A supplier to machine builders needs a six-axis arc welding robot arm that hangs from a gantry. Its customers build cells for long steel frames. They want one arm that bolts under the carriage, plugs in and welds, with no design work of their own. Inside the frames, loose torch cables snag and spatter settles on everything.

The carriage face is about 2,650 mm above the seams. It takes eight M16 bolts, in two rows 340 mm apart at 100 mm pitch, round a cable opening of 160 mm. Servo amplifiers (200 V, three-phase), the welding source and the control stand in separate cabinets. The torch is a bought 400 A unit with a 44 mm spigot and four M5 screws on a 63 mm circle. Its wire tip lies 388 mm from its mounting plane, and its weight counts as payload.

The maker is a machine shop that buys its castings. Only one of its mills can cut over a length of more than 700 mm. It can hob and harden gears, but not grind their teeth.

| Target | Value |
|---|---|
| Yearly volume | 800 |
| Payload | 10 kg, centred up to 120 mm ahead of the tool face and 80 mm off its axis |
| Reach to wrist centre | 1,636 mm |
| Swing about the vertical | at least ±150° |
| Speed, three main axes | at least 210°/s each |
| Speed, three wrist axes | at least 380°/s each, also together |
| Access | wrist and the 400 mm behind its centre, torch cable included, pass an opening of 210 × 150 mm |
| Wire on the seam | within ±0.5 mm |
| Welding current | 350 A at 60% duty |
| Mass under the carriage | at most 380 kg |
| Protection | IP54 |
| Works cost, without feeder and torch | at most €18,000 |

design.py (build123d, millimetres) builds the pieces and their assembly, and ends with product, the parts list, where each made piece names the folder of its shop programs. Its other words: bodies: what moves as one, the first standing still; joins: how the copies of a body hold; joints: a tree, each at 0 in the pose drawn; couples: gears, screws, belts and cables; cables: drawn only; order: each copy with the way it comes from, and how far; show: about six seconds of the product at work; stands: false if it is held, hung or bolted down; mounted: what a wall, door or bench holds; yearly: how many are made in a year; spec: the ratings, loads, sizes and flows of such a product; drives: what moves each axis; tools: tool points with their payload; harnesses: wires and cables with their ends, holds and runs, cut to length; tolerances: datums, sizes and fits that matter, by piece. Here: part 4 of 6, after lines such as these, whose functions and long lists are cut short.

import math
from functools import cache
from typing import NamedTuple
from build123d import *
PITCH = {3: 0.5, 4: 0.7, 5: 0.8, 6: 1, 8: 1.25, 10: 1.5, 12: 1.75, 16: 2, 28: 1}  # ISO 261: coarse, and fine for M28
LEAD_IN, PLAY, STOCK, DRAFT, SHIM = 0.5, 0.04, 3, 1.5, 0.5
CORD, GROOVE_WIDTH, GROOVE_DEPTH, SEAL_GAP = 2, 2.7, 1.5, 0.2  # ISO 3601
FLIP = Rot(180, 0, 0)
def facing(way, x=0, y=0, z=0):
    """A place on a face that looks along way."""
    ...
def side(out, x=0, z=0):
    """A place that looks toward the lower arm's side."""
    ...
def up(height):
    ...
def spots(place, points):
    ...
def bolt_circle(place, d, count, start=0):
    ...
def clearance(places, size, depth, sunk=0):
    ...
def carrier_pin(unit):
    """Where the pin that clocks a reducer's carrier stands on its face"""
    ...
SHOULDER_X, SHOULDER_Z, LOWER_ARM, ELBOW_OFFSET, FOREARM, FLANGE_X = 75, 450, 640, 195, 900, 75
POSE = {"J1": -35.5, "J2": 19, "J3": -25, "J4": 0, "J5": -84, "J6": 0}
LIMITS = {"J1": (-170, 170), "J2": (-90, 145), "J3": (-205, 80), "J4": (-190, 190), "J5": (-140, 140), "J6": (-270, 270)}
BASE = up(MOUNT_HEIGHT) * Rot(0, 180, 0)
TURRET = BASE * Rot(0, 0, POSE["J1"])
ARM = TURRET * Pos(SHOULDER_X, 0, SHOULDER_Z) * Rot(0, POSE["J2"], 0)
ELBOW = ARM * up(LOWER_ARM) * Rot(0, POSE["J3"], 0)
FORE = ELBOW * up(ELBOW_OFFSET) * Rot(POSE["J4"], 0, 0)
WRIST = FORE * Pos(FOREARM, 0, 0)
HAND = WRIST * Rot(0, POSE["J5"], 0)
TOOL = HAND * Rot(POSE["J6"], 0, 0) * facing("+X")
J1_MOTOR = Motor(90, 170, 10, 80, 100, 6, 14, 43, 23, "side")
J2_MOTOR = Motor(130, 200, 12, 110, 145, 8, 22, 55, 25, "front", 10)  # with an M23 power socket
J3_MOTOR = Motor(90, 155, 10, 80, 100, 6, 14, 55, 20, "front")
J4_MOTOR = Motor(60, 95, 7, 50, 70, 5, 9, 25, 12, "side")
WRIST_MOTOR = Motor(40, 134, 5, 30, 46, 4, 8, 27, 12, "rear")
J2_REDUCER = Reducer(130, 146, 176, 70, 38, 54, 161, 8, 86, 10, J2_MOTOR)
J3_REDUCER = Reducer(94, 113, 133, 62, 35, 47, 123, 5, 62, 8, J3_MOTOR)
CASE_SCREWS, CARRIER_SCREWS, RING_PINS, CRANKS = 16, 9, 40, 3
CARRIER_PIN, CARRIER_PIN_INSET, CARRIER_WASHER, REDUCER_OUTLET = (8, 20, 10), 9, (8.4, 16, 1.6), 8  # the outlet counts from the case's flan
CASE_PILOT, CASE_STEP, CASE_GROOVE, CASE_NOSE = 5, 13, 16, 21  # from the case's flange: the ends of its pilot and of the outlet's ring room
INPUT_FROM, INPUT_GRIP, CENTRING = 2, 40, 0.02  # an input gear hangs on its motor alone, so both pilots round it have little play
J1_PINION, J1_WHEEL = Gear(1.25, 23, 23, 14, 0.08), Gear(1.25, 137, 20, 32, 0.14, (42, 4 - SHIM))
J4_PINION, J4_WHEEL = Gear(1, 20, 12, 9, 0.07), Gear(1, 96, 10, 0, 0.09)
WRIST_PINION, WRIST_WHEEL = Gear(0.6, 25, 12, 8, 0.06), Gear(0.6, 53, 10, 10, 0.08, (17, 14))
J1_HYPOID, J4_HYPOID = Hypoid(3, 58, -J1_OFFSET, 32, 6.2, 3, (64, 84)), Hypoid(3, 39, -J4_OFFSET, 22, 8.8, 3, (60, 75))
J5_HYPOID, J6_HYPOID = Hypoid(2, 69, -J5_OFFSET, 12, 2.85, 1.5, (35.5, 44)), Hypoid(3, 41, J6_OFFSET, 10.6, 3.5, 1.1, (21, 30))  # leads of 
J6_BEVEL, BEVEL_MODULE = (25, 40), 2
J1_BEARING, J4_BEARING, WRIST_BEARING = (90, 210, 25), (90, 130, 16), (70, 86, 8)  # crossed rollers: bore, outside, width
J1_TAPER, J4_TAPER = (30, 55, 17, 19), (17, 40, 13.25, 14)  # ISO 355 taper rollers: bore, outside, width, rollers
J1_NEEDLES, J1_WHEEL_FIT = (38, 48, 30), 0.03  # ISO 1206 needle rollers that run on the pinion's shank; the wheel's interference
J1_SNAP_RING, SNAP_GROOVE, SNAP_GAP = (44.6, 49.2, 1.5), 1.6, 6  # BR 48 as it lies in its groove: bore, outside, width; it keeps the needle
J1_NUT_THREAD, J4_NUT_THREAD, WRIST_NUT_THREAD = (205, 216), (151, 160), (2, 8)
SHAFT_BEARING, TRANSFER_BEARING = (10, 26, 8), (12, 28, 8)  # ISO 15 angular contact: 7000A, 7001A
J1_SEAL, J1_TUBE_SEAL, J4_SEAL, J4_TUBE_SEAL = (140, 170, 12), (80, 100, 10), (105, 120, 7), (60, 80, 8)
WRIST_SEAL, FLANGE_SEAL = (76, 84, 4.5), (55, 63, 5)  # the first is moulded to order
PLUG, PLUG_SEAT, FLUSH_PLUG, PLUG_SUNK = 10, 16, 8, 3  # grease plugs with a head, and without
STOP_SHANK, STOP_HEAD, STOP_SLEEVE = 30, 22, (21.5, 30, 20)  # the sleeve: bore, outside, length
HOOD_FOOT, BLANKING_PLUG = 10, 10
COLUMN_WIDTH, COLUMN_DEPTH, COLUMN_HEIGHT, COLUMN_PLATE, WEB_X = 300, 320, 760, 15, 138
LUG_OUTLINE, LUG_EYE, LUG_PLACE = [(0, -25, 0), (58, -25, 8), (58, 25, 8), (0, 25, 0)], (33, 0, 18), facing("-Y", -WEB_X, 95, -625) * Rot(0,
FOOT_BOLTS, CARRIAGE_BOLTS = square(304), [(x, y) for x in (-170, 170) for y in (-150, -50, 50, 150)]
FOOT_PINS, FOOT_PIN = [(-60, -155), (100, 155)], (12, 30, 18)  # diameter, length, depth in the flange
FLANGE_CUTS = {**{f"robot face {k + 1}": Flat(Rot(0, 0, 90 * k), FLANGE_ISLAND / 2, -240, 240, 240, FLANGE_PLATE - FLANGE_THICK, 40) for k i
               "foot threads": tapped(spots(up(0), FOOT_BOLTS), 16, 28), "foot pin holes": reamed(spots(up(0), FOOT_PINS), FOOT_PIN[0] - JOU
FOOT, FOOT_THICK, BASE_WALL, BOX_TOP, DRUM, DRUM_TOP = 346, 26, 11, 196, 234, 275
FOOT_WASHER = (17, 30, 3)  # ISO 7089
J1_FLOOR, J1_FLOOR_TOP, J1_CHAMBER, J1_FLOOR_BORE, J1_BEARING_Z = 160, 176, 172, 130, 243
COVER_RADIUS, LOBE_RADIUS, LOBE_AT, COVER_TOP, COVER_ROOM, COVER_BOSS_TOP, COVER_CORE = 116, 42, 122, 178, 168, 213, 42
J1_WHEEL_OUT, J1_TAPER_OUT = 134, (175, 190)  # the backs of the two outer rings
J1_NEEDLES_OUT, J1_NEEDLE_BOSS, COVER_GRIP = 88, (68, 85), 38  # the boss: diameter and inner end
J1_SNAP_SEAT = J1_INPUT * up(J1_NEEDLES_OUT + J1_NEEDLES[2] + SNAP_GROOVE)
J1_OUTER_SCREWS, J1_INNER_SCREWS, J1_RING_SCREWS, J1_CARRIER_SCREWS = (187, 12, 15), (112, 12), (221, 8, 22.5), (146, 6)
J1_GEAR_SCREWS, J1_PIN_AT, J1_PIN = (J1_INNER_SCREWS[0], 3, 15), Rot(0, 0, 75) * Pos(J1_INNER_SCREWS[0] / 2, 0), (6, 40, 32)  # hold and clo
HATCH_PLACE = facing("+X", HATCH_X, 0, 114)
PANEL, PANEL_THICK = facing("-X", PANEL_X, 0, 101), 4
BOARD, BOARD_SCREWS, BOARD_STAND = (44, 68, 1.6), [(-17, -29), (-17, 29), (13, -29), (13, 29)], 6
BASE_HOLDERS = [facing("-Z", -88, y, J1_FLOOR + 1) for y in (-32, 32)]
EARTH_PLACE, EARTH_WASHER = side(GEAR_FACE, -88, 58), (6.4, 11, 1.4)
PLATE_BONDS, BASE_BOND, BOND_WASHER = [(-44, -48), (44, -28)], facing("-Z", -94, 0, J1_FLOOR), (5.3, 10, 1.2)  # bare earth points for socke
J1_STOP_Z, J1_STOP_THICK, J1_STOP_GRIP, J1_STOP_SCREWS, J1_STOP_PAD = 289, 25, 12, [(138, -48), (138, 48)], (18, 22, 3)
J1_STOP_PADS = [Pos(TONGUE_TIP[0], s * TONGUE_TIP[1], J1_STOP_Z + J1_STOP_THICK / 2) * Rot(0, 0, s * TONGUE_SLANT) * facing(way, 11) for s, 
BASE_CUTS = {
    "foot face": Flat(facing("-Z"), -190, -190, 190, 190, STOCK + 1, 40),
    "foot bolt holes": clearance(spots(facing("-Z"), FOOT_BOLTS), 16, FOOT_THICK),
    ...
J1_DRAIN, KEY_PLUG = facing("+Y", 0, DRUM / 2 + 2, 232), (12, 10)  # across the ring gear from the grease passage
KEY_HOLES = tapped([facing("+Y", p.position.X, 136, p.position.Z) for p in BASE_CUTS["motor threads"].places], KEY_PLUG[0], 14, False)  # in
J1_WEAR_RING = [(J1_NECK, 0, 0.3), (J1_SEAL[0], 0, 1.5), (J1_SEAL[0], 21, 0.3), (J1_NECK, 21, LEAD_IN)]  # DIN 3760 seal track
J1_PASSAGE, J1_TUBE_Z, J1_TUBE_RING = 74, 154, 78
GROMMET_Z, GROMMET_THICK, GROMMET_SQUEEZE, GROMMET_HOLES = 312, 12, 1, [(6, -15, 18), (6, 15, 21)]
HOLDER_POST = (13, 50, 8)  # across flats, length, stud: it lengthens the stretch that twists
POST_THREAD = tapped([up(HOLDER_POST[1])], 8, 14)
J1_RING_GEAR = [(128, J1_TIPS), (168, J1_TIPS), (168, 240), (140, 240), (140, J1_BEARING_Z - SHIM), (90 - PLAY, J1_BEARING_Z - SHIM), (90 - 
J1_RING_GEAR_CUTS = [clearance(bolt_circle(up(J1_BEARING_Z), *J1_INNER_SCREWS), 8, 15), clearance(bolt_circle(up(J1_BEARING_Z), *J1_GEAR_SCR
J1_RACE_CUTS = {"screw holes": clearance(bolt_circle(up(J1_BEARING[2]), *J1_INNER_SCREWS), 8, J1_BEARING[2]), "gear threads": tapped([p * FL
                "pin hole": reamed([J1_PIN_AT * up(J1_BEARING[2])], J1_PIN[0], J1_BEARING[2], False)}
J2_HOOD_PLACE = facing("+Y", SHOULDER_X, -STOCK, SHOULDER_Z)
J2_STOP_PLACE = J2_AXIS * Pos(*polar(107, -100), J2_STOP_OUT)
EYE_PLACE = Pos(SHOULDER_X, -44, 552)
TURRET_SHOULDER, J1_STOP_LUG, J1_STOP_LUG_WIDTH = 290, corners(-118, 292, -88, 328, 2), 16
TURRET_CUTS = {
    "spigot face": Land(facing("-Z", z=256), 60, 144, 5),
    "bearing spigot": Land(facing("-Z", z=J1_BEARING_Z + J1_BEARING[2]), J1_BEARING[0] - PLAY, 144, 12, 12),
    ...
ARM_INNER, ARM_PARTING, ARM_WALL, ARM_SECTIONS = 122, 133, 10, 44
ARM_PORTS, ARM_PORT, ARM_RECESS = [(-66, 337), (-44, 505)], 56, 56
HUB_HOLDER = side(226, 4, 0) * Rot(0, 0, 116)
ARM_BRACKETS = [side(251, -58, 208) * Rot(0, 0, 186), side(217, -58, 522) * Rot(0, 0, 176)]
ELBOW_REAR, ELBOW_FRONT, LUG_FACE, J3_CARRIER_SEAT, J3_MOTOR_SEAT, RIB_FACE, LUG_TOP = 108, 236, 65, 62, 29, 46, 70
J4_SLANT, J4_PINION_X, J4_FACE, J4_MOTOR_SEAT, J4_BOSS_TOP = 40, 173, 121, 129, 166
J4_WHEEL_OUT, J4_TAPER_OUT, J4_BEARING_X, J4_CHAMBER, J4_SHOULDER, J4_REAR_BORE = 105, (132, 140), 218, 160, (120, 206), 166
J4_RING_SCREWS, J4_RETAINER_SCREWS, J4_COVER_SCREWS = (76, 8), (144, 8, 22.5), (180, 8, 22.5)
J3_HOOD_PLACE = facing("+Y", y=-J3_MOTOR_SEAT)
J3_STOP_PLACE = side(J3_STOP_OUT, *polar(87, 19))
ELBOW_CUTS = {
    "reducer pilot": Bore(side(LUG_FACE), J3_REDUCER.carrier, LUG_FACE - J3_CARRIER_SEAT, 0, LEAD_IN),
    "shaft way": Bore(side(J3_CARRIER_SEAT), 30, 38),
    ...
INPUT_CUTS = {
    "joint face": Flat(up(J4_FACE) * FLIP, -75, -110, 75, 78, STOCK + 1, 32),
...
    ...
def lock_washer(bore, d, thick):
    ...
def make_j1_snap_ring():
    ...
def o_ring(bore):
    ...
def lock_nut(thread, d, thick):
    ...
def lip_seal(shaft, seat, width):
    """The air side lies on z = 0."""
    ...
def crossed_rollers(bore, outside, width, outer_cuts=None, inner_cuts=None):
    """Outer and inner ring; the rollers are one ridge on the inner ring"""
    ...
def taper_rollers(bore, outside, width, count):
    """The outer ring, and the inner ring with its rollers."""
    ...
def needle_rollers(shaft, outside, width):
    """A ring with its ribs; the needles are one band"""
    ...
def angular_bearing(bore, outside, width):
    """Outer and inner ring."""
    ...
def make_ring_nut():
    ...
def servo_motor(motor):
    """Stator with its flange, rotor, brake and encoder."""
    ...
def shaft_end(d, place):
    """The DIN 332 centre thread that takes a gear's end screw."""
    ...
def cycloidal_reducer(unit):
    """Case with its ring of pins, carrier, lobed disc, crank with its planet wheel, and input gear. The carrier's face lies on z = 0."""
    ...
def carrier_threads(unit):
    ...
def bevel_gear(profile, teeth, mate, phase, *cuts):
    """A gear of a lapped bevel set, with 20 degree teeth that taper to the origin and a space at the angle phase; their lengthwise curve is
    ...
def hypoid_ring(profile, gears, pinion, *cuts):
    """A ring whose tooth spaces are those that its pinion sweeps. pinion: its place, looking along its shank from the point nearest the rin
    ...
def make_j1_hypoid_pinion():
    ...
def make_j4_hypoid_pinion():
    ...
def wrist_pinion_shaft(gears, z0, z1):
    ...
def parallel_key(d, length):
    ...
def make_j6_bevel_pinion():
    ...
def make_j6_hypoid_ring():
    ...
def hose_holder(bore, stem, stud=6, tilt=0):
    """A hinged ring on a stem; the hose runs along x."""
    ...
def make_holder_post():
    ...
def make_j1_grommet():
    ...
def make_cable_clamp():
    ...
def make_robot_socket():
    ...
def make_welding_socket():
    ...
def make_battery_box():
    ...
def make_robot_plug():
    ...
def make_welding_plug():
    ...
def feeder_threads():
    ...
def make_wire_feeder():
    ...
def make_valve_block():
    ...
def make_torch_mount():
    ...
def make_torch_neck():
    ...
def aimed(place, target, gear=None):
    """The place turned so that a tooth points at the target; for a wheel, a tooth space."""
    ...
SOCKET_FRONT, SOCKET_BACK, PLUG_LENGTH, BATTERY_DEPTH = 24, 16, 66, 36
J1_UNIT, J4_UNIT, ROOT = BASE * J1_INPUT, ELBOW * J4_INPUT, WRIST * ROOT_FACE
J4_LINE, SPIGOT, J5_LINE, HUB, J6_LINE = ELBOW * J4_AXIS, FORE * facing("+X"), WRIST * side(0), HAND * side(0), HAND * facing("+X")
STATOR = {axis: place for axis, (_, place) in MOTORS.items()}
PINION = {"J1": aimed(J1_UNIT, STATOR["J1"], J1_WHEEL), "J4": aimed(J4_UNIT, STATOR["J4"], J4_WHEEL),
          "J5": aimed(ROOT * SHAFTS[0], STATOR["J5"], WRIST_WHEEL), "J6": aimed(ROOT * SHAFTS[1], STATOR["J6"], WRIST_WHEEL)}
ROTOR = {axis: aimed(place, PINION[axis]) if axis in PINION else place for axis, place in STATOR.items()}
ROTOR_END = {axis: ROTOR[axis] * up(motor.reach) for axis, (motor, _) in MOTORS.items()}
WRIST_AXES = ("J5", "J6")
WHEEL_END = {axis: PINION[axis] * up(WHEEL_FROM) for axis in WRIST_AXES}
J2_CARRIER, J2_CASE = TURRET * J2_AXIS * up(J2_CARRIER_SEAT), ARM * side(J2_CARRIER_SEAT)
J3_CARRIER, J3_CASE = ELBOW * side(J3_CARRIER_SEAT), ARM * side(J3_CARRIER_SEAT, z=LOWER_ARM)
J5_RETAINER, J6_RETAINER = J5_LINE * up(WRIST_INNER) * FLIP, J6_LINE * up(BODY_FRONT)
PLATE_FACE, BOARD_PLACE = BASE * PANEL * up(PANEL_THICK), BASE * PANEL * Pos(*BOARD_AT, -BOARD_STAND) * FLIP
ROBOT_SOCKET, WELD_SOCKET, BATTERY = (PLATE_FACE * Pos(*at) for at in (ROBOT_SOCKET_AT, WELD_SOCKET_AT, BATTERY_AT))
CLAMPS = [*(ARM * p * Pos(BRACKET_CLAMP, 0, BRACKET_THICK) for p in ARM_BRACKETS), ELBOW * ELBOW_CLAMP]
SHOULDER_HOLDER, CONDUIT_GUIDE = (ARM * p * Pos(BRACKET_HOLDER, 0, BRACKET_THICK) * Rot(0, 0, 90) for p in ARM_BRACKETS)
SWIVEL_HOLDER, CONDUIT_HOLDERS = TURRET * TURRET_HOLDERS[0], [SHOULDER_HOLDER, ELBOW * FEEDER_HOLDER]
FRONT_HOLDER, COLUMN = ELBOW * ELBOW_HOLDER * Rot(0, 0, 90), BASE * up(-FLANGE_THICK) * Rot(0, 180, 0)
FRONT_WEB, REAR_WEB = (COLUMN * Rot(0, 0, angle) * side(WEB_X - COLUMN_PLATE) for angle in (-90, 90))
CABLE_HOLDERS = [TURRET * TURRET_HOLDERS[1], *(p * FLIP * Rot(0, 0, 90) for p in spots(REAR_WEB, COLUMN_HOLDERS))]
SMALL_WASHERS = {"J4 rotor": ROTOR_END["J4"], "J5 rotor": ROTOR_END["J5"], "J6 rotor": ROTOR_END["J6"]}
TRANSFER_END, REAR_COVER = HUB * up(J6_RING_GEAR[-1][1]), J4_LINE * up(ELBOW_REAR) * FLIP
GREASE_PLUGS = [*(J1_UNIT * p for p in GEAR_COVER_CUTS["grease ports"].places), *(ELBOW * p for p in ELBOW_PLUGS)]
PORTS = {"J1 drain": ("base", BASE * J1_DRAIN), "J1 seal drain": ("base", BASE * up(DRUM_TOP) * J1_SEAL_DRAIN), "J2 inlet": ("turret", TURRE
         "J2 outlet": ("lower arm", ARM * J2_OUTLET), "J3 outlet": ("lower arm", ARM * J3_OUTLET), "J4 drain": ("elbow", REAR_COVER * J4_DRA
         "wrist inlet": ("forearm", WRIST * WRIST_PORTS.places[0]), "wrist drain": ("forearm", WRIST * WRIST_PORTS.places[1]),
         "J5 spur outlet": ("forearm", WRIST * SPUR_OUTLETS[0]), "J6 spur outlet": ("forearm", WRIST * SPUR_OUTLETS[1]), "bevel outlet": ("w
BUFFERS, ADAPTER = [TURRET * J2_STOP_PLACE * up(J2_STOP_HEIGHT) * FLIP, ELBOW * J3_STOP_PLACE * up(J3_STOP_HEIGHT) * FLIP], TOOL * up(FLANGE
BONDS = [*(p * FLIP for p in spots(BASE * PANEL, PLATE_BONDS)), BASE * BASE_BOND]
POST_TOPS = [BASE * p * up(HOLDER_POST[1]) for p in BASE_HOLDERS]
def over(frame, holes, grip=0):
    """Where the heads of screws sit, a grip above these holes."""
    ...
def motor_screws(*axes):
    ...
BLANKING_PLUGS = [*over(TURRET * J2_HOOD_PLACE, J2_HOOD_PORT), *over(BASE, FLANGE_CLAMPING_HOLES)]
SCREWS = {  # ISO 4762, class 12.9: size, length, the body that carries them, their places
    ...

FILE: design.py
    "J3 input screw": (6, INPUT_GRIP + 10, "J3 rotor", [J3_CARRIER * up(J3_REDUCER.input_end)]),
    "J3 cover screw": (5, 20, "elbow", over(ELBOW, ELBOW_CUTS["J3 cover threads"], HOOD_FOOT)),
    "J4 retainer screw": (5, 16, "elbow", over(J4_LINE * up(ELBOW_FRONT), J4_RETAINER_CUTS["screw holes"])),
    "J4 cover screw": (5, 16, "elbow", over(REAR_COVER, J4_REAR_COVER_CUTS["screw holes"])),
    "J4 input screw": (5, 16, "elbow", over(J4_UNIT, INPUT_CUTS["screw holes"])),
    "J4 motor screw": (5, 14, "elbow", motor_screws("J4")),
    "Top pad screw": (6, 10, "elbow", over(ELBOW, ELBOW_CUTS["top pad threads"])),
    "Feeder bracket screw": (8, 20, "elbow", over(ELBOW, ELBOW_CUTS["feeder threads"], FEEDER_SHEET)),
    "Feeder screw": (6, 16, "elbow", over(ELBOW, feeder_threads(), FEEDER_SHEET)),
    "Valve screw": (6, 30, "elbow", [ELBOW * p * FLIP for p in spots(up(LUG_TOP - VALVE_THICK), VALVE_SCREWS)]),
    "J4 ring screw": (6, 45, "forearm", bolt_circle(SPIGOT * up(194) * FLIP, *J4_RING_SCREWS)),
    "Forearm cover screw": (4, 16, "forearm", over(FORE, FOREARM_CUTS["cover threads"], HOOD_FOOT)),
    "Wrist screw": (5, 30, "forearm", [*(p * FLIP for p in spots(SPIGOT * up(END_WALL), OUTER_WRIST_SCREWS)), *spots(ROOT * up(WRIST_LUG), INNER_WRIST_SCREWS)]),
    "Wrist motor screw": (4, 12, "forearm", motor_screws(*WRIST_AXES)),
    "Wrist cover screw": (3, 10, "forearm", over(J5_LINE * up(WRIST_COVER_SEAT), WRIST_COVER_CUTS["screw holes"])),
    "J5 retainer screw": (3, 10, "forearm", over(J5_RETAINER, WRIST_RETAINER_CUTS["screw holes"])),
    "J5 hub screw": (4, 30, "wrist", bolt_circle(HUB * up(J5_RING_GEAR[-1][1]), *HUB_SCREWS)),
    "Transfer screw": (4, 8, "J6 transfer", [TRANSFER_END * up(TRANSFER_WASHER[2])]),
    "J6 retainer screw": (3, 10, "wrist", over(J6_RETAINER, WRIST_RETAINER_CUTS["screw holes"])),
    "Bevel ring screw": (3, 30, "flange", bolt_circle(TOOL * up(BEVEL_RING[-1][1]) * FLIP, *BEVEL_SCREWS)),
    "Adapter screw": (4, 16, "flange", over(ADAPTER, TORCH_ADAPTER_CUTS["screw holes"])),
    "Torch screw": (5, 16, "flange", over(ADAPTER, TORCH_ADAPTER_CUTS["insert threads"], 8)),
}


def screws(name):
    size, length, _, places = SCREWS[name]
    return [place * cap_screw(size, length) for place in places]


if __name__ == "__main__":
    j1_motor, j2_motor, j3_motor, j4_motor, wrist_motor = map(servo_motor, (J1_MOTOR, J2_MOTOR, J3_MOTOR, J4_MOTOR, WRIST_MOTOR))
    j2_reducer, j3_reducer = cycloidal_reducer(J2_REDUCER), cycloidal_reducer(J3_REDUCER)
    j1_bearing = crossed_rollers(*J1_BEARING, {"holes": clearance(bolt_circle(up(16), *J1_OUTER_SCREWS), 8, 16, 9)}, J1_RACE_CUTS)
    j4_bearing, wrist_bearing = crossed_rollers(*J4_BEARING), crossed_rollers(*WRIST_BEARING)
    j1_taper, j4_taper = taper_rollers(*J1_TAPER), taper_rollers(*J4_TAPER)
    shaft_bearing, transfer_bearing = angular_bearing(*SHAFT_BEARING), angular_bearing(*TRANSFER_BEARING)
    j1_tapers = [J1_UNIT * up(J1_TAPER_OUT[0]) * FLIP, J1_UNIT * up(J1_TAPER_OUT[1])]
    j4_tapers = [J4_UNIT * up(J4_TAPER_OUT[0]) * FLIP, J4_UNIT * up(J4_TAPER_OUT[1])]
    tandems = [up(SPACER_FROM - SHAFT_BEARING[2]) * FLIP, up(SPACER_FROM) * FLIP, up(SPACER_FROM + SHAFT_SPACER), up(SHAFT_COLLAR - SHAFT_BEARING[2])]
    shaft_bearings = [PINION[axis] * back for axis in WRIST_AXES for back in tandems]
    transfer_bearings = [HUB * up(TRANSFER_OUT[0]) * FLIP, HUB * up(TRANSFER_OUT[1])]
    j1_ring = hypoid_ring(J1_RING_GEAR, J1_HYPOID, TURRET.inverse() * PINION["J1"], *J1_RING_GEAR_CUTS)
    j4_ring = hypoid_ring(J4_RING_GEAR, J4_HYPOID, SPIGOT.inverse() * PINION["J4"], clearance(bolt_circle(up(SPIGOT_END), *J4_RING_SCREWS), 6, 29))
    j5_ring = hypoid_ring(J5_RING_GEAR, J5_HYPOID, HUB.inverse() * PINION["J5"] * WRIST_MESH, clearance(bolt_circle(up(74.5), *HUB_SCREWS), 4, 5))
    bevel_ring = bevel_gear(BEVEL_RING, *J6_BEVEL[::-1], 0, clearance(bolt_circle(up(J6_BEARING_X), *BEVEL_SCREWS), 3, 24))
    cheek, bracket, retainer, spacer = make_column_cheek(), make_hose_bracket(), make_wrist_retainer(), make_bearing_spacer()
    wrist_pinion, wrist_wheel, wheel_key = make_wrist_motor_pinion(), make_wrist_wheel(), parallel_key(WRIST_WHEEL.bore, 12)
    clamp, holder, buffer, plug, wrist_seal = make_cable_clamp(), hose_holder(CONDUIT, SHORT_STEM), washer(*STOP_SLEEVE), make_grease_plug(), lip_seal(*WRIST_SEAL)
    small_washer, board_spacer = washer(4.3, 12, 1), washer(3.2, 6, BOARD_STAND)
    j1_pins, j4_pins, wrist_pins = over(BASE, BASE_CUTS["gear cover dowels"], -10), over(ELBOW, ELBOW_CUTS["input dowels"], -7), over(WRIST, WRIST_HOUSING_CUTS["root dowels"], -6)
    foot_bolt, cable_holder, base_holder = make_foot_bolt(), hose_holder(TRUNK, SHORT_STEM, 8), hose_holder(ARM_BUNDLE, LONG_STEM, 8)
    foot_pins, carrier_dowel, flush_plug = over(BASE, FLANGE_CUTS["foot pin holes"], -FOOT_PIN[2]), diamond_pin(*CARRIER_PIN), set_screw(FLUSH_PLUG, FLUSH_PLUG)
    assembly = Compound(children=[
        BASE * make_base(),  # Base-1
        BASE * make_column_flange(),  # Column flange-1
        COLUMN * up(COLUMN_HEIGHT) * make_column_top(),  # Column top-1
        *[COLUMN * side(out) * cheek for out in (COLUMN_DEPTH / 2 - COLUMN_PLATE, -COLUMN_DEPTH / 2)],  # Column cheek
        FRONT_WEB * make_column_front_web(),  # Column front web-1
        REAR_WEB * make_column_rear_web(),  # Column rear web-1
        BASE * LUG_PLACE * make_column_lug(),  # Column lug-1
        foot_pins[0] * dowel(*FOOT_PIN[:2]),  # Foot dowel-1
        aimed(*foot_pins[::-1]) * diamond_pin(*FOOT_PIN),  # Foot diamond pin-1
        TURRET * j1_ring,  # J1 hypoid ring-1
        TURRET * up(J1_BEARING_Z - SHIM) * make_j1_ring_shim(),  # J1 ring shim-1
        BASE * up(J1_BEARING_Z) * j1_bearing[0],  # J1 bearing outer ring-1
        TURRET * up(J1_BEARING_Z) * j1_bearing[1],  # J1 bearing inner ring-1
        TURRET * J1_PIN_AT * up(J1_BEARING_Z + J1_BEARING[2] - J1_PIN[2]) * diamond_pin(*J1_PIN),  # Turret diamond pin-1
        TURRET * up(TURRET_SHOULDER - J1_WEAR_RING[-1][1]) * make_j1_wear_ring(),  # J1 wear ring-1
        BASE * up(J1_STOP_Z) * make_j1_stop(),  # J1 stop-1
        *[BASE * p * make_stop_pad() for p in J1_STOP_PADS],  # J1 buffer
        TURRET * up(J1_TUBE_Z) * make_j1_cable_tube(),  # J1 cable tube-1
        TURRET * up(J1_TUBE_Z) * make_j1_tube_liner(),  # J1 tube liner-1
        TURRET * up(GROMMET_Z) * make_j1_grommet(),  # J1 grommet-1
        TURRET * TURRET_CUTS["spigot face"].place * up(GROOVE_DEPTH / 2) * o_ring(J1_TUBE_RING),  # J1 tube O-ring-1
        BASE * up(DRUM_TOP) * make_j1_seal_ring(),  # J1 seal ring-1
        BASE * up(DRUM_TOP - 4.5 + GROOVE_WIDTH / 2) * o_ring(J1_BEARING[1] - 2 * GROOVE_DEPTH),  # J1 upper O-ring-1
        BASE * up(DRUM_TOP + J1_SEAL[2]) * FLIP * lip_seal(*J1_SEAL),  # J1 shaft seal-1
        BASE * up(J1_FLOOR) * make_j1_seal_carrier(),  # J1 seal carrier-1
        BASE * up(J1_FLOOR + 5 + GROOVE_WIDTH / 2) * o_ring(J1_FLOOR_BORE - 2 * GROOVE_DEPTH),  # J1 lower O-ring-1
        BASE * up(J1_FLOOR + 1) * lip_seal(*J1_TUBE_SEAL),  # J1 tube seal-1
        J1_UNIT * make_j1_gear_cover(),  # J1 gear cover-1
        J1_UNIT * up(COVER_BOSS_TOP) * make_j1_bearing_cap(),  # J1 bearing cap-1
        j1_pins[0] * dowel(6, 20),  # J1 dowel-1
        aimed(*j1_pins[::-1]) * diamond_pin(6, 20, 10),  # J1 diamond pin-1
        PINION["J1"] * make_j1_hypoid_pinion(),  # J1 hypoid pinion-1
        PINION["J1"] * up(J1_WHEEL_OUT) * make_j1_wheel(),  # J1 wheel-1
        J1_UNIT * up(J1_NEEDLES_OUT) * needle_rollers(*J1_NEEDLES),  # J1 needle bearing-1
        BASE * J1_SNAP_SEAT * up(-SNAP_GROOVE) * make_j1_snap_ring(),  # J1 snap ring-1
        j1_tapers[0] * up(J1_TAPER[2]) * washer(J1_TAPER[0] + 0.1, 42, SHIM),  # J1 shim-1
        *[p * j1_taper[0] for p in j1_tapers],  # J1 pinion bearing outer ring
        *[p * j1_taper[1] for p in j1_tapers],  # J1 pinion bearing inner ring
        j1_tapers[1] * up(J1_TAPER[2]) * lock_nut(J1_TAPER[0], 45, 7),  # J1 lock nut-1
        STATOR["J1"] * j1_motor[0],  # J1 motor stator-1
        ROTOR["J1"] * j1_motor[1],  # J1 motor rotor-1
        STATOR["J1"] * j1_motor[2],  # J1 brake-1
        STATOR["J1"] * j1_motor[3],  # J1 encoder-1
        ROTOR_END["J1"] * up(-J1_PINION.width) * make_j1_motor_pinion(),  # J1 motor pinion-1
        ROTOR_END["J1"] * washer(6.4, 18, 1.6),  # J1 pinion washer-1
        BASE * HATCH_PLACE * make_motor_hatch(),  # Motor hatch-1
        BASE * PANEL * make_connector_plate(),  # Connector plate-1
        ROBOT_SOCKET * make_robot_socket(),  # Robot socket-1
        ROBOT_SOCKET * up(SOCKET_FRONT) * make_robot_plug(),  # Robot plug-1
        WELD_SOCKET * make_welding_socket(),  # Welding socket-1
        WELD_SOCKET * up(SOCKET_FRONT) * make_welding_plug(),  # Welding plug-1
        BATTERY * make_battery_box(),  # Battery box-1
        BOARD_PLACE * make_encoder_board(),  # Encoder board-1
        *[p * board_spacer for p in spots(BOARD_PLACE * up(-BOARD_STAND), BOARD_SCREWS)],  # Board spacer
        BASE * EARTH_PLACE * lock_washer(*EARTH_WASHER),  # Earth lock washer-1
        *[p * lock_washer(*BOND_WASHER) for p in BONDS],  # Bonding lock washer
        *[p * washer(*FOOT_WASHER) for p in spots(BASE * up(FOOT_THICK), FOOT_BOLTS)],  # Foot washer
        *[p * foot_bolt for p in spots(BASE * up(FOOT_THICK + FOOT_WASHER[2]), FOOT_BOLTS)],  # Foot bolt
        TURRET * make_turret(),  # Turret-1
        TURRET * J2_STOP_PLACE * make_j2_stop_pin(),  # J2 stop pin-1
        TURRET * J2_HOOD_PLACE * make_j2_motor_cover(),  # J2 motor cover-1
        *[p * make_blanking_plug() for p in BLANKING_PLUGS],  # Blanking plug
        TURRET * EYE_PLACE * make_eye_bolt(),  # Eye bolt-1
        STATOR["J2"] * j2_motor[0],  # J2 motor stator-1
        ROTOR["J2"] * j2_motor[1],  # J2 motor rotor-1
        STATOR["J2"] * j2_motor[2],  # J2 brake-1
        STATOR["J2"] * j2_motor[3],  # J2 encoder-1
        J2_CASE * j2_reducer[0],  # J2 reducer case-1
        J2_CASE * up(J2_REDUCER.flange_to + CASE_GROOVE + GROOVE_WIDTH / 2) * o_ring(J2_REDUCER.neck - 2 * GROOVE_DEPTH),  # J2 O-ring-1
        J2_CARRIER * j2_reducer[1],  # J2 reducer carrier-1
        *[J2_CARRIER * lobed for lobed in j2_reducer[2]],  # J2 reducer disc
        *[J2_CARRIER * crank for crank in j2_reducer[3]],  # J2 reducer crank
        J2_CARRIER * Rot(0, 0, 180) * j2_reducer[4],  # J2 reducer input-1
        *[p * carrier_pin(unit) * up(-CARRIER_PIN[2]) * carrier_dowel for p, unit in ((J2_CARRIER, J2_REDUCER), (J3_CARRIER, J3_REDUCER))],  # Carrier diamond pin
        ARM * make_lower_arm(),  # Lower arm-1
        *[ARM * side(ARM_INNER - 3, *p) * make_core_plug() for p in ARM_PORTS],  # Core plug
        *[ARM * p * bracket for p in ARM_BRACKETS],  # Hose bracket
        J3_CASE * j3_reducer[0],  # J3 reducer case-1
        J3_CASE * up(J3_REDUCER.flange_to + CASE_GROOVE + GROOVE_WIDTH / 2) * o_ring(J3_REDUCER.neck - 2 * GROOVE_DEPTH),  # J3 O-ring-1
        J3_CARRIER * j3_reducer[1],  # J3 reducer carrier-1
        *[J3_CARRIER * lobed for lobed in j3_reducer[2]],  # J3 reducer disc
        *[J3_CARRIER * crank for crank in j3_reducer[3]],  # J3 reducer crank
        J3_CARRIER * j3_reducer[4],  # J3 reducer input-1
        ELBOW * make_elbow_housing(),  # Elbow housing-1
        ELBOW * J3_STOP_PLACE * make_j3_stop_pin(),  # J3 stop pin-1

        *[p * washer(*CARRIER_WASHER) for p in over(ELBOW, ELBOW_CUTS["reducer screw holes"])],  # Carrier washer
        ELBOW * J3_HOOD_PLACE * make_j3_motor_cover(),  # J3 motor cover-1
        STATOR["J3"] * j3_motor[0],  # J3 motor stator-1
        ROTOR["J3"] * j3_motor[1],  # J3 motor rotor-1
        STATOR["J3"] * j3_motor[2],  # J3 brake-1
        STATOR["J3"] * j3_motor[3],  # J3 encoder-1
        J4_LINE * up(J4_BEARING_X) * j4_bearing[0],  # J4 bearing outer ring-1
        SPIGOT * up(J4_BEARING_X) * j4_bearing[1],  # J4 bearing inner ring-1
        J4_LINE * up(ELBOW_FRONT) * make_j4_retainer(),  # J4 retainer-1
        J4_LINE * up(ELBOW_FRONT + 2.5 + J4_SEAL[2]) * FLIP * lip_seal(*J4_SEAL),  # J4 shaft seal-1
        SPIGOT * j4_ring,  # J4 hypoid ring-1
        SPIGOT * up(J4_BEARING_X - SHIM) * make_j4_ring_shim(),  # J4 ring shim-1
        SPIGOT * up(J4_TUBE_X) * make_j4_cable_tube(),  # J4 cable tube-1
        SPIGOT * up(SPIGOT_END - GROOVE_DEPTH / 2) * o_ring(J4_TUBE_RING),  # J4 tube O-ring-1
        REAR_COVER * make_j4_rear_cover(),  # J4 rear cover-1
        J4_LINE * up(ELBOW_REAR + 5 - GROOVE_WIDTH / 2) * o_ring(J4_REAR_BORE - 2 * GROOVE_DEPTH),  # J4 O-ring-1
        J4_LINE * up(ELBOW_REAR - 2) * lip_seal(*J4_TUBE_SEAL),  # J4 tube seal-1
        J4_UNIT * make_j4_input_housing(),  # J4 input housing-1
        J4_UNIT * up(J4_BOSS_TOP) * make_j4_bearing_cap(),  # J4 bearing cap-1
        j4_pins[0] * dowel(4, 12),  # J4 dowel-1
        aimed(*j4_pins[::-1]) * diamond_pin(4, 12, 7),  # J4 diamond pin-1
        PINION["J4"] * make_j4_hypoid_pinion(),  # J4 wheel with hypoid pinion-1
        j4_tapers[0] * up(J4_TAPER[2]) * washer(J4_TAPER[0] + 0.1, 24, SHIM),  # J4 shim-1
        *[p * j4_taper[0] for p in j4_tapers],  # J4 pinion bearing outer ring
        *[p * j4_taper[1] for p in j4_tapers],  # J4 pinion bearing inner ring
        j4_tapers[1] * up(J4_TAPER[2]) * lock_nut(J4_TAPER[0], 28, 5),  # J4 lock nut-1
        STATOR["J4"] * j4_motor[0],  # J4 motor stator-1
        ROTOR["J4"] * j4_motor[1],  # J4 motor rotor-1
        STATOR["J4"] * j4_motor[2],  # J4 brake-1
        STATOR["J4"] * j4_motor[3],  # J4 encoder-1
        ROTOR_END["J4"] * up(-J4_PINION.width) * make_j4_motor_pinion(),  # J4 motor pinion-1
        FORE * make_forearm(),  # Forearm-1
        SPIGOT * up(FOREARM_ROOT - J4_WEAR_RING[-1][1]) * make_j4_wear_ring(),  # J4 wear ring-1
        FORE * side(SEAM) * make_forearm_cover(),  # Forearm cover-1
        *[p * set_screw(FOREARM_THREADS.d, FOREARM_THREADS.d) for holes in (FOREARM_THREADS, END_WALL_THREAD) for p in over(FORE, holes, -0.5)],  # Forearm plug
        ROOT * up(-PLATE_THICK) * make_wrist_motor_plate(),  # Wrist motor plate-1
        wrist_pins[0] * dowel(4, 20),  # Wrist dowel-1
        aimed(*wrist_pins[::-1]) * diamond_pin(4, 20, 6),  # Wrist diamond pin-1
        *[STATOR[axis] * wrist_motor[0] for axis in WRIST_AXES],  # Wrist motor stator
        *[ROTOR[axis] * wrist_motor[1] for axis in WRIST_AXES],  # Wrist motor rotor
        *[STATOR[axis] * wrist_motor[2] for axis in WRIST_AXES],  # Wrist brake
        *[STATOR[axis] * wrist_motor[3] for axis in WRIST_AXES],  # Wrist encoder
        *[ROTOR_END[axis] * up(-WRIST_PINION.width) * wrist_pinion for axis in WRIST_AXES],  # Wrist motor pinion
        WRIST * make_wrist_housing(),  # Wrist housing-1
        J5_LINE * up(WRIST_COVER_SEAT) * make_wrist_cover(),  # Wrist cover-1
        PINION["J5"] * wrist_pinion_shaft(J5_HYPOID, 23, 39),  # J5 hypoid pinion-1
        PINION["J6"] * wrist_pinion_shaft(J6_HYPOID, 14, 28),  # J6 hypoid pinion-1
        *[WHEEL_END[axis] * wrist_wheel for axis in WRIST_AXES],  # Wrist wheel
        *[WHEEL_END[axis] * up(2) * wheel_key for axis in WRIST_AXES],  # Wheel key
        *[p * shaft_bearing[0] for p in shaft_bearings],  # Shaft bearing outer ring
        *[p * shaft_bearing[1] for p in shaft_bearings],  # Shaft bearing inner ring
        *[PINION[axis] * up(SPACER_FROM) * spacer for axis in WRIST_AXES],  # Bearing spacer
        *[PINION[axis] * up(SPACER_FROM) * make_outer_spacer() for axis in WRIST_AXES],  # Outer spacer
        *[PINION[axis] * up(SHAFT_COLLAR) * washer(SHAFT_BEARING[0] + 0.1, 16, SHIM) for axis in WRIST_AXES],  # Wrist shim
        *[PINION[axis] * up(SPUR_ROOM) * make_ring_nut() for axis in WRIST_AXES],  # Ring nut
        *[WHEEL_END[axis] * FLIP * lock_nut(SHAFT_BEARING[0], 18, 4) for axis in WRIST_AXES],  # Wheel lock nut
        *[p * wrist_bearing[0] for p in (J5_LINE * up(J5_BEARING_OUT), J6_LINE * up(J6_BEARING_X))],  # Wrist bearing outer ring
        *[p * wrist_bearing[1] for p in (HUB * up(J5_BEARING_OUT), TOOL * up(J6_BEARING_X))],  # Wrist bearing inner ring
        *[p * retainer for p in (J5_RETAINER, J6_RETAINER)],  # Wrist retainer
        *[p * up(1.5 + WRIST_SEAL[2]) * FLIP * wrist_seal for p in (J5_RETAINER, J6_RETAINER)],  # Wrist shaft seal
        HUB * make_j5_hub(),  # J5 hub-1
        HUB * j5_ring,  # J5 hypoid ring-1
        HUB * up(J5_BEARING_OUT + WRIST_BEARING[2]) * make_j5_ring_shim(),  # J5 ring shim-1
        HAND * make_wrist_body(),  # Wrist body-1
        HUB * make_j6_bevel_pinion(),  # J6 bevel pinion-1
        HUB * make_j6_hypoid_ring(),  # J6 hypoid ring-1
        HUB * make_transfer_spacer(),  # Transfer spacer-1
        *[p * up(TRANSFER_BEARING[2]) * washer(TRANSFER_BEARING[0] + 0.1, 18, SHIM) for p in transfer_bearings],  # Transfer shim
        TRANSFER_END * washer(*TRANSFER_WASHER),  # Transfer washer-1
        *[p * transfer_bearing[0] for p in transfer_bearings],  # Transfer bearing outer ring
        *[p * transfer_bearing[1] for p in transfer_bearings],  # Transfer bearing inner ring
        J6_LINE * up(12) * lip_seal(*FLANGE_SEAL),  # Flange tube seal-1
        TOOL * bevel_ring,  # J6 bevel ring-1
        TOOL * up(J6_BEARING_X - SHIM) * make_bevel_ring_shim(),  # Bevel ring shim-1
        TOOL * make_j6_cable_tube(),  # J6 cable tube-1
        TOOL * make_tool_flange(),  # Tool flange-1
        TOOL * Pos(*TOOL_PIN[0], FLANGE_X - 6) * dowel(4, 12),  # Tool pin-1
        ADAPTER * make_torch_adapter(),  # Torch adapter-1
        ADAPTER * Pos(*TORCH_PIN[0], ADAPTER_THICK - 6) * dowel(4, 12),  # Torch pin-1
        *[p * make_thread_insert() for p in over(ADAPTER, TORCH_ADAPTER_CUTS["insert threads"])],  # Thread insert
        TOOL * up(FLANGE_X + ADAPTER_THICK) * make_torch_mount(),  # Torch mount-1
        TOOL * up(FLANGE_X) * make_torch_neck(),  # Torch neck-1
        ELBOW * up(LUG_TOP) * make_feeder_bracket(),  # Feeder bracket-1
        ELBOW * make_wire_feeder(),  # Wire feeder-1
        ELBOW * make_valve_block(),  # Valve block-1
        *[p * clamp for p in CLAMPS],  # Cable clamp
        *[p * holder for p in CONDUIT_HOLDERS],  # Conduit holder
        SWIVEL_HOLDER * hose_holder(CONDUIT, LONG_STEM, 8, SWIVEL),  # Swivel conduit holder-1
        CONDUIT_GUIDE * hose_holder(GUIDE, GUIDE_STEM),  # Conduit guide-1
        FRONT_HOLDER * hose_holder(CONDUIT, LONG_STEM, 8),  # Long conduit holder-1
        *[p * cable_holder for p in CABLE_HOLDERS],  # Cable holder
        *[BASE * p * make_holder_post() for p in BASE_HOLDERS],  # Holder post
        *[p * base_holder for p in POST_TOPS],  # Long cable holder
        ARM * HUB_HOLDER * hose_holder(ARM_BUNDLE, HUB_STEM, 8),  # Hub cable holder-1
        FORE * BAY_HOLDER * hose_holder(WRIST_BUNDLE, BAY_STEM, 8),  # Wrist cable holder-1
        *[p * buffer for p in BUFFERS],  # Stop buffer
        *[p * plug for p in GREASE_PLUGS],  # Grease plug
        *[p * up(-PLUG_SUNK) * flush_plug for _, p in PORTS.values()],  # Flush plug
        *[p * set_screw(*KEY_PLUG) for p in over(BASE, KEY_HOLES, -2)],  # Key hole plug
        *[p * small_washer for p in SMALL_WASHERS.values()],  # End washer
        *[p * up(1) * cap_screw(4, 8) for p in SMALL_WASHERS.values()],  # End screw
        *screws("J1 bearing screw"),  # J1 bearing screw
        *screws("J1 seal ring screw"),  # J1 seal ring screw
        *screws("J1 stop screw"),  # J1 stop screw
        *screws("J1 seal carrier screw"),  # J1 seal carrier screw
        *screws("J1 motor screw"),  # J1 motor screw
        *screws("J1 cover screw"),  # J1 cover screw
        *screws("Hatch screw"),  # Hatch screw
        *screws("Connector plate screw"),  # Connector plate screw
        *screws("Socket screw"),  # Socket screw
        *screws("Board screw"),  # Board screw
        *screws("Earth screw"),  # Earth screw
        *screws("Bonding screw"),  # Bonding screw
        *screws("Base bonding screw"),  # Base bonding screw
        *screws("J1 pinion screw"),  # J1 pinion screw
        *screws("J1 gear screw"),  # J1 gear screw
        *screws("Turret screw"),  # Turret screw
        *screws("J2 carrier screw"),  # J2 carrier screw
        *screws("J2 motor screw"),  # J2 motor screw
        *screws("J2 input screw"),  # J2 input screw
        *screws("J2 cover screw"),  # J2 cover screw
        *screws("J2 case screw"),  # J2 case screw
        *screws("J3 case screw"),  # J3 case screw
        *screws("Hose bracket screw"),  # Hose bracket screw
        *screws("Arm clamp screw"),  # Arm clamp screw
        *screws("Elbow clamp screw"),  # Elbow clamp screw
        *screws("J3 carrier screw"),  # J3 carrier screw
        *screws("J3 motor screw"),  # J3 motor screw
        *screws("J3 input screw"),  # J3 input screw
        *screws("J3 cover screw"),  # J3 cover screw
        *screws("J4 retainer screw"),  # J4 retainer screw
        *screws("J4 cover screw"),  # J4 cover screw
        *screws("J4 input screw"),  # J4 input screw
        *screws("J4 motor screw"),  # J4 motor screw
        *screws("Top pad screw"),  # Top pad screw
        *screws("Feeder bracket screw"),  # Feeder bracket screw
        *screws("Feeder screw"),  # Feeder screw
        *screws("Valve screw"),  # Valve screw
        *screws("J4 ring screw"),  # J4 ring screw
        *screws("Forearm cover screw"),  # Forearm cover screw
        *screws("Wrist screw"),  # Wrist screw
        *screws("Wrist motor screw"),  # Wrist motor screw
        *screws("Wrist cover screw"),  # Wrist cover screw
        *screws("J5 retainer screw"),  # J5 retainer screw
        *screws("J5 hub screw"),  # J5 hub screw
        *screws("Transfer screw"),  # Transfer screw
        *screws("J6 retainer screw"),  # J6 retainer screw
        *screws("Bevel ring screw"),  # Bevel ring screw
        *screws("Adapter screw"),  # Adapter screw
        *screws("Torch screw"),  # Torch screw
    ])


# ================================================================ the product
def at(place, *local):
    return [round(v, 3) for v in (place * Pos(*local or (0, 0, 0))).position]


def way(place, *local):
    return [round(v, 6) for v in ((place * Pos(*local or (0, 0, 1))).position - place.position).normalized()]


def copies(*names):
    """Copy names: all of a set of screws, else the one named or the first."""
    return [copy for name in names for copy in ([f"{name}-{k + 1}" for k in range(len(SCREWS[name][3]))] if name in SCREWS else [name if name[-1].isdigit() else name + "-1"])]


def several(name, *numbers):
    return [f"{name}-{k}" for k in numbers]


def rings(name, number=1):
    return [f"{name} outer ring-{number}", f"{name} inner ring-{number}"]


def motor_parts(axis):
    name, number = ("Wrist", WRIST_AXES.index(axis) + 1) if axis in WRIST_AXES else (axis, 1)
    return [f"{name} {part}-{number}" for part in ("motor stator", "brake", "encoder", "motor rotor")]


def carrier_parts(axis):
    return [f"{axis} reducer carrier-1", *several(f"{axis} reducer disc", 1, 2), *several(f"{axis} reducer crank", 1, 2, 3)]


def made(material, finish, *names):
    return {name: {"folder": name.lower().replace(" ", "_"), "material": material, "finish": finish} for name in names}


def bought(name, material, finish, grams, *threads):
    return {"bought": name, "material": material, "finish": finish, "grams": grams, **({"threads": list(threads)} if threads else {})}


def female(holes):
    return [{"male": False, "d": holes.d, "pitch": PITCH[holes.d], "from": at(p), "to": at(p, 0, 0, -holes.depth)} for p in holes.places]


def male(d, z0, z1, pitch=None):
    return {"male": True, "d": d, "pitch": pitch or PITCH[d], "from": [0, 0, z0], "to": [0, 0, z1]}


def motor_pieces(prefix, motor, rating, grams):
    name = f"AC servo motor {motor.frame} mm flange, {rating}, absolute encoder, IP67"
    return {f"{prefix} motor stator": bought(name, "steel", "black paint", round(0.55 * grams)),
            f"{prefix} motor rotor": bought(name, "steel", "ground steel", round(0.25 * grams), *female(shaft_end(motor.shaft, up(motor.tip)))),
            f"{prefix} brake": bought(name, "steel", "dark grey paint", round(0.16 * grams)),
            f"{prefix} encoder": bought(name, "plastic", "#55626c plastic" if prefix == "J4" else "#c0281e plastic", round(0.04 * grams))}


def reducer_pieces(axis, unit, rating, grams):
    name = f"two-stage cycloidal reducer with angular main bearings, {rating}"
    shares = {"case": 0.42, "carrier": 0.34, "disc": 0.08, "crank": 0.02, "input": 0.02}
    return {f"{axis} reducer {part}": bought(name, "steel", "blackened steel" if part in ("case", "carrier") else "ground steel", round(share * grams), *(female(carrier_threads(unit)) if part == "carrier" else ()))
            for part, share in shares.items()}


def bearing_pieces(piece, name, grams, outer=0.55, inner_threads=()):
    return {f"{piece} {ring} ring": bought(name, "bearing steel", "ground steel", round(share * grams), *threads) for ring, share, threads in (("outer", outer, ()), ("inner", 1 - outer, inner_threads))}


def gear_set(kind, teeth, grams, *threads):
    return bought(f"lapped {kind} reducer gear set {teeth[0]}/{teeth[1]} teeth, case hardened 60 HRC", "steel", "ground steel", grams, *threads)


def seal(sizes, grams):
    return bought("rotary shaft seal {} x {} x {}, FKM".format(*sizes), "rubber", "black rubber", grams)


def hinge(name, on, moves, place):
    limits = {"range": [limit - POSE[name] for limit in LIMITS[name]]} if name in LIMITS else {}
    return {"name": name, "type": "hinge", "on": on, "moves": moves, "at": at(place), "axis": way(place), **limits}


def geared(follows, drive, ratio, follower, driver, unit=True):
    return {"follows": follows, "drive": drive, "ratio": ratio, "between": copies(follower, driver), **({"unit": True} if unit else {})}


def drive(axis, rated, peak, speed, **more):
    return {"joint": axis, "by": motor_parts(axis)[::3], "rated": rated, "peak": peak, "speed": speed, "brake": True, **more}


def put(names, place=None, travel=60):
    """A step of the order: the pieces come in along the z axis of the place, or from behind it if travel is negative."""
    names = [names] if isinstance(names, str) else names
    step = {"put": names if names[0][0] == "@" else copies(*names)}
    return step | ({"from": way(place, 0, 0, travel), "travel": abs(travel)} if place else {})


def led_in(names, place, *moves):
    """A step whose way has corners; the moves lead from its place outward."""
    return put(names) | {"path": [[round(b - a, 3) for a, b in zip(at(place), at(place, *move))] for move in moves]}


def screw_in(name):
    return put(name, SCREWS[name][3][0], SCREWS[name][1] + 12)


def plug_in(*ports):
    return [put(f"Flush plug-{list(PORTS).index(port) + 1}", PORTS[port][1], 20) for port in ports]


def group(name, *steps):
    return {"group": name, "steps": list(steps)}


def end_screw(body):
    number, place = list(SMALL_WASHERS).index(body) + 1, SMALL_WASHERS[body]
    return put(f"End washer-{number}", place, 30), put(f"End screw-{number}", place, 36)


def motor_with_pinion(axis, pinion):
    """The pinion slides on over the key, so no force goes through the motor's bearings and encoder; its end screw is set with anaerobic thread lock."""
    if f"{axis} rotor" in SMALL_WASHERS:
        ends = end_screw(f"{axis} rotor")
    else:
        ends = (put("J1 pinion washer", ROTOR[axis]), screw_in("J1 pinion screw")) if axis == "J1" else (screw_in(f"{axis} input screw"),)
    return group(f"{axis} motor", put(motor_parts(axis)), put(pinion, ROTOR[axis]), *ends)


def wrist_shaft(number):
    axis, bearings = WRIST_AXES[number - 1], [put(rings("Shaft bearing", 4 * number - k), ROOT, -80) for k in range(4)]
    return group(f"{axis} shaft", put(f"{axis} hypoid pinion"), put(f"Wrist shim-{number}", ROOT, -90), *bearings[:2], put(f"Bearing spacer-{number}", ROOT, -80), put(f"Outer spacer-{number}", ROOT, -80),
                 *bearings[2:], put(f"Wheel key-{number}", PINION[axis] * facing("+X"), 20)), put(f"@{axis} shaft", ROOT, -130)


YELLOW, BLACK, ALLOY, GEAR_STEEL = "#f0b90b paint", "#25272b paint", "aluminium A356", "case-hardening steel 16MnCr5"
PIECES = {
    **made("structural steel S355", "#e3b722 paint", "Column flange", "Column top", "Column cheek", "Column front web", "Column rear web", "Column lug"),
    **made(ALLOY, BLACK, "Base", "J1 gear cover", "Motor hatch", "J4 input housing", "Wrist housing", "Wrist body"),
    **made("ductile iron", YELLOW, "Turret"),
    **made(ALLOY, YELLOW, "J2 motor cover", "Lower arm", "Elbow housing", "J3 motor cover", "Forearm", "Forearm cover"),
    **made("aluminium 6061-T6", BLACK, "J1 bearing cap", "J1 seal ring", "J4 bearing cap", "J4 retainer", "Wrist motor plate", "Wrist cover"),
    **made("aluminium 6061-T6", YELLOW, "J4 rear cover"),
    **made("aluminium 6061-T6", "aluminium", "J1 seal carrier"),
    **made("steel C45", "blackened steel", "J1 cable tube", "J4 cable tube", "J6 cable tube", "Wrist retainer"),
    **made("steel C45", "ground steel", "Bearing spacer", "Outer spacer", "Transfer spacer"),
    **made("alloy steel 42CrMo4", "blackened steel", "J5 hub", "Tool flange"),
    **made("alloy steel 42CrMo4", "ground steel", "J1 wear ring", "J4 wear ring"),
    **made("structural steel S355", BLACK, "J1 stop"),
    **made(GEAR_STEEL, "ground steel", "J1 motor pinion", "J1 wheel", "J4 motor pinion", "Wrist motor pinion", "Wrist wheel"),
    **made("mild steel S235", BLACK, "Connector plate", "Hose bracket", "Feeder bracket"),
    **made("phenolic laminate", "#3a2c22 plastic", "Torch adapter"),
    **made("FR4", "green plastic", "Encoder board"),
    **made("stainless spring steel 301", "steel", "J1 ring shim", "J4 ring shim", "J5 ring shim", "Bevel ring shim"),
    **made("structural steel S355", "blackened steel", "J2 stop pin"),
    **made("mild steel S235", "blackened steel", "J3 stop pin"),
    **made("acetal (POM)", "white plastic", "J1 tube liner"),
    **motor_pieces("J1", J1_MOTOR, "200 V 1.5 kW 4.8 N m, 5000 rpm, spring brake 8 N m", 5600),
    **motor_pieces("J2", J2_MOTOR, "200 V 2 kW 8 N m, 5000 rpm, spring brake 12 N m", 11500),
    **motor_pieces("J3", J3_MOTOR, "200 V 1 kW 3.2 N m, 5000 rpm, spring brake 5 N m", 4600),
    **motor_pieces("J4", J4_MOTOR, "200 V 400 W 1.27 N m, 6000 rpm, spring brake 1.3 N m", 1500),
    **motor_pieces("Wrist", WRIST_MOTOR, "200 V 200 W 0.64 N m, 6000 rpm, spring brake 0.7 N m", 900),
    **reducer_pieces("J2", J2_REDUCER, "size 80, 121 to 1, 784 N m", 8900),
    **reducer_pieces("J3", J3_REDUCER, "size 25, 108 to 1, 245 N m", 3800),
    "J1 hypoid ring": gear_set("hypoid", J1_HYPOID, 2600),
    "J1 hypoid pinion": gear_set("hypoid", J1_HYPOID, 1180, male(J1_TAPER[0], *J1_NUT_THREAD[::-1], 1.5)),
    "J4 hypoid ring": gear_set("hypoid", J4_HYPOID, 2100),
    "J4 wheel with hypoid pinion": gear_set("hypoid", J4_HYPOID, 800, male(J4_TAPER[0], *J4_NUT_THREAD[::-1], 1)),
    "J5 hypoid ring": gear_set("hypoid", J5_HYPOID, 260),
    "J5 hypoid pinion": gear_set("hypoid", J5_HYPOID, 70, male(SHAFT_BEARING[0], *WRIST_NUT_THREAD, 0.75)),
    "J6 hypoid ring": gear_set("hypoid", J6_HYPOID, 100),
    "J6 hypoid pinion": gear_set("hypoid", J6_HYPOID, 75, male(SHAFT_BEARING[0], *WRIST_NUT_THREAD, 0.75)),
    "J6 bevel ring": gear_set("spiral bevel", J6_BEVEL, 410),
    "J6 bevel pinion": gear_set("spiral bevel", J6_BEVEL, 150, *female(shaft_end(TRANSFER_BEARING[0], up(BEVEL_PINION[-1][1])))),
    **bearing_pieces("J1 bearing", "bolted crossed roller bearing 90 x 210 x 25, static 76.8 kN", 4900, inner_threads=female(J1_RACE_CUTS["gear threads"])),
    **bearing_pieces("J4 bearing", "crossed roller bearing 90 x 130 x 16, static 45.3 kN", 750),
    **bearing_pieces("Wrist bearing", "crossed roller bearing 70 x 86 x 8, static 9.8 kN", 100),
    **bearing_pieces("J1 pinion bearing", "preloaded pinion taper bearing, bore 30, outside 55, 17 wide, static 44 kN", 170, 0.35),
    **bearing_pieces("J4 pinion bearing", "preloaded pinion taper bearing, bore 17, outside 40, 13.25 wide, static 18.6 kN", 78, 0.35),
    "J1 needle bearing": bought("needle roller bearing NK 38/30, bore 38, outside 48, 30 wide, static 66 kN", "bearing steel", "ground steel", 115),
    "J1 snap ring": bought("snap ring for needle bearings BR 48, for a bore of 48, 2.3 x 1.5", "spring steel", "blackened steel", 3.8) | {"flexible": True},
    **{f"{joint} shim": bought(f"shim ring DIN988 {size}, 0.3 to 0.7 as the gear set is marked", "steel", "steel", grams) for joint, size, grams in (("J1", "30 x 42", 2.6), ("J4", "17 x 24", 0.9), ("Wrist", "10 x 16", 0.5))},
    "Transfer shim": bought("precision shim ring 12 x 18, 0.35 to 0.65 in steps of 0.01", "steel", "steel", 0.55),
    **bearing_pieces("Shaft bearing", "angular contact ball bearing 7000A, 10 x 26 x 8, static 2.6 kN", 19),
    **bearing_pieces("Transfer bearing", "angular contact ball bearing 7001A, 12 x 28 x 8, static 2.9 kN", 21),
    "Ring nut": bought("externally threaded bearing lock ring M28x1", "steel", "blackened steel", 20, male(RING_NUT, 0, RING_NUT_THREAD)),
    "Wheel lock nut": bought("self-locking bearing nut KM0 M10x0.75", "steel", "blackened steel", 4, male(SHAFT_BEARING[0], 0, 4, 0.75) | {"male": False}),
    "Transfer washer": bought("wide washer DIN522 4.3 x 20 x 1.25", "steel", "zinc steel", 3),
    "J1 shaft seal": seal(J1_SEAL, 150), "J1 tube seal": seal(J1_TUBE_SEAL, 55), "J4 shaft seal": seal(J4_SEAL, 45), "J4 tube seal": seal(J4_TUBE_SEAL, 39),
    "Wrist shaft seal": seal(WRIST_SEAL, 9), "Flange tube seal": seal(FLANGE_SEAL, 7),
    "J1 upper O-ring": {"bought": "ORING 207x2"}, "J1 lower O-ring": {"bought": "ORING 127x2"}, "J4 O-ring": {"bought": "ORING 163x2"},
    "J1 tube O-ring": {"bought": "ORING 78x2"}, "J4 tube O-ring": {"bought": "ORING 57x2"}, "J2 O-ring": {"bought": "ORING 137x2"}, "J3 O-ring": {"bought": "ORING 104x2"},
    "J1 lock nut": bought("self-locking bearing nut KM6 M30x1.5", "steel", "blackened steel", 43, male(J1_TAPER[0], 0, 7, 1.5) | {"male": False}),
    "J4 lock nut": bought("self-locking bearing nut KM3 M17x1", "steel", "blackened steel", 13, male(J4_TAPER[0], 0, 5, 1) | {"male": False}),
    "J1 dowel": {"bought": "ISO2338 6x20"}, "J4 dowel": {"bought": "ISO2338 4x12"}, "Wrist dowel": {"bought": "ISO2338 4x20"}, "Tool pin": {"bought": "ISO2338 4x12"},
    "Torch pin": {"bought": "ISO2338 4x12"}, "Foot dowel": {"bought": "ISO2338 12x30"}, "Key hole plug": {"bought": "ISO4026 M12x10", "finish": "blackened steel"},
    "Carrier washer": bought("hardened washer 300 HV, 8.4 x 16 x 1.6", "steel", "blackened steel", 1.8),
    "Thread insert": bought("solid thread insert M5 in M8, 8 long", "steel", "zinc steel", 1.7, male(TORCH_INSERT[1], 0, -TORCH_INSERT[2]), male(TORCH_INSERT[0], 0, -TORCH_INSERT[2]) | {"male": False}),
    **{f"{joint} diamond pin": bought(f"hardened diamond locating pin {size}", "steel", "ground steel", grams)
       for joint, size, grams in (("J1", "6 x 20", 4), ("J4", "4 x 12", 1), ("Wrist", "4 x 20", 1.6), ("Foot", "12 x 30", 24), ("Turret", "6 x 40", 8.5), ("Carrier", "8 x 20", 7))},
    "Wheel key": bought("parallel key DIN6885 B 3x3x12", "steel", "steel", 0.8),

    "J1 pinion washer": bought("large washer ISO7093 M6, 18 x 1.6", "steel", "zinc steel", 2.8), "End washer": bought("large washer ISO7093 M4, 12 x 1", "steel", "zinc steel", 0.8),
    "Earth lock washer": bought("toothed lock washer DIN6797 A M6", "steel", "zinc steel", 0.3), "Board spacer": bought("spacer sleeve 3.2 x 6 x 6", "brass", "brass", 1),
    "Bonding lock washer": bought("toothed lock washer DIN6797 A M5", "steel", "zinc steel", 0.25),
    "Core plug": bought("cup plug DIN443 56", "steel", YELLOW, 45),
    "Blanking plug": bought("ribbed blanking plug 10 mm", "LDPE", "black plastic", 0.4), "Forearm plug": {"bought": "ISO4026 M6x6", "finish": "blackened steel"},
    "Grease plug": bought("socket screw plug M10x1.5 with sealing collar", "steel", "blackened steel", 8, male(PLUG, 0, -8)), "Flush plug": {"bought": "ISO4026 M8x8", "finish": "blackened steel"},
    "Eye bolt": bought("eye bolt DIN580 M10", "steel", "zinc steel", 110, male(10, 0, -17)),
    "Stop buffer": bought("urethane buffer sleeve 90 Shore A, {} x {} x {}".format(*STOP_SLEEVE), "rubber", "black rubber", 8),
    "J1 buffer": bought("urethane buffer pad 90 Shore A, {} x {} x {}".format(*J1_STOP_PAD), "rubber", "black rubber", 1.4),
    "Cable clamp": bought("split cable clamp block 21 mm", "PA6", "black plastic", 50),
    "J1 grommet": bought(f"split two-hole cable grommet {J1_PASSAGE} mm, NBR 50 Shore A, IP54", "rubber", "black rubber", 52),
    "Holder post": bought("hexagon spacer M8 male-female, {} x {}".format(*HOLDER_POST), "steel", "zinc steel", 55, male(8, 0, -HOLDER_POST[2]), *female(POST_THREAD)),
    "Cable holder": bought(f"hinged cable holder {TRUNK} mm on M8 stem", "PA6", "black plastic", 30, male(8, 0, -8)),
    "Long cable holder": bought(f"hinged cable holder {ARM_BUNDLE} mm on long M8 stem", "PA6", "black plastic", 30, male(8, 0, -8)),
    "Hub cable holder": bought(f"hinged cable holder {ARM_BUNDLE} mm on M8 stem", "PA6", "black plastic", 22, male(8, 0, -8)),
    "Wrist cable holder": bought(f"hinged cable holder {WRIST_BUNDLE} mm on M8 stem", "PA6", "black plastic", 18, male(8, 0, -8)),
    "Conduit holder": bought(f"hinged conduit holder {CONDUIT} mm on M8 stem", "PA6", "black plastic", 40, male(8, 0, -6)),
    "Swivel conduit holder": bought(f"hinged conduit holder {CONDUIT} mm on M8 stem with toothed knuckle", "PA6", "black plastic", 60, male(8, 0, -8)),
    "Conduit guide": bought(f"hinged sliding ring {GUIDE} mm on M8 stem", "PA6", "black plastic", 45, male(8, 0, -6)),
    "Long conduit holder": bought(f"hinged conduit holder {CONDUIT} mm on long M8 stem", "PA6", "black plastic", 55, male(8, 0, -8)),
    "Robot socket": bought("modular heavy-duty connector 10B, 42 power (16 A) and 25 signal crimp contacts, sealed at the back, with latches", "aluminium", "black paint", 220),
    "Robot plug": bought("modular heavy-duty connector 10B, 42 power (16 A) and 25 signal crimp contacts, sealed at the back, with latches", "aluminium", "black paint", 260),
    "Welding socket": bought("central welding connector 400 A with three current contacts, ten control contacts and two hose nipples", "brass", "black plastic", 260),
    "Welding plug": bought("central welding connector 400 A with three current contacts, ten control contacts and two hose nipples", "brass", "black plastic", 280),
    "Battery box": bought("panel battery box with lid and 4 AA cells, 6 V, encoder backup", "ABS", "black plastic", 140),
    "Wire feeder": bought("four-roll robot wire feeder 42 V with tachometer, insulating case", "PA6-GF30", "black plastic", 6000, *female(feeder_threads())),
    "Valve block": bought("twin solenoid valve 24 V 5 W for shielding gas and purge air", "aluminium", "dark grey paint", 450),
    "Torch mount": bought("robot welding torch 400 A with collision mount and 22 degree neck", "aluminium", "#70777d paint", 1700),
    "Torch neck": bought("robot welding torch 400 A with collision mount and 22 degree neck", "copper", "chrome", 600),
    "Foot bolt": {"bought": "ISO4017 M16x50", "finish": "blackened steel"}, "Foot washer": {"bought": "ISO7089 M16", "finish": "blackened steel"}, "End screw": {"bought": "ISO4762 M4x8"},
    **{name: {"bought": f"ISO4762 M{size}x{length}", "finish": "blackened steel"} for name, (size, length, _, _) in SCREWS.items()},
}
CARRIER_WASHERS, INSERTS, SHAFT_CUPS = several("Carrier washer", *range(1, CARRIER_SCREWS + 1)), several("Thread insert", 1, 2, 3, 4), several("Shaft bearing outer ring", *range(1, 9))
MOVING = {
    "base": [],
    "turret": ["Turret", "J1 hypoid ring", "J1 bearing inner ring", "J1 cable tube", "J2 motor cover", "Blanking plug", "Eye bolt", *motor_parts("J2")[:3], *carrier_parts("J2"), "Stop buffer-1", "J1 tube O-ring",
               "J1 wear ring", "J1 ring shim", "J1 tube liner", "J1 grommet", "J2 stop pin", "Turret diamond pin", "Carrier diamond pin-1", "Swivel conduit holder", "Cable holder"],
    "lower arm": ["Lower arm", "Hub cable holder", "J2 reducer case", "J3 reducer case", "J2 O-ring", "J3 O-ring", *several("Core plug", 1, 2), *several("Hose bracket", 1, 2), *several("Cable clamp", 1, 2), "Conduit holder-1", "Conduit guide"],
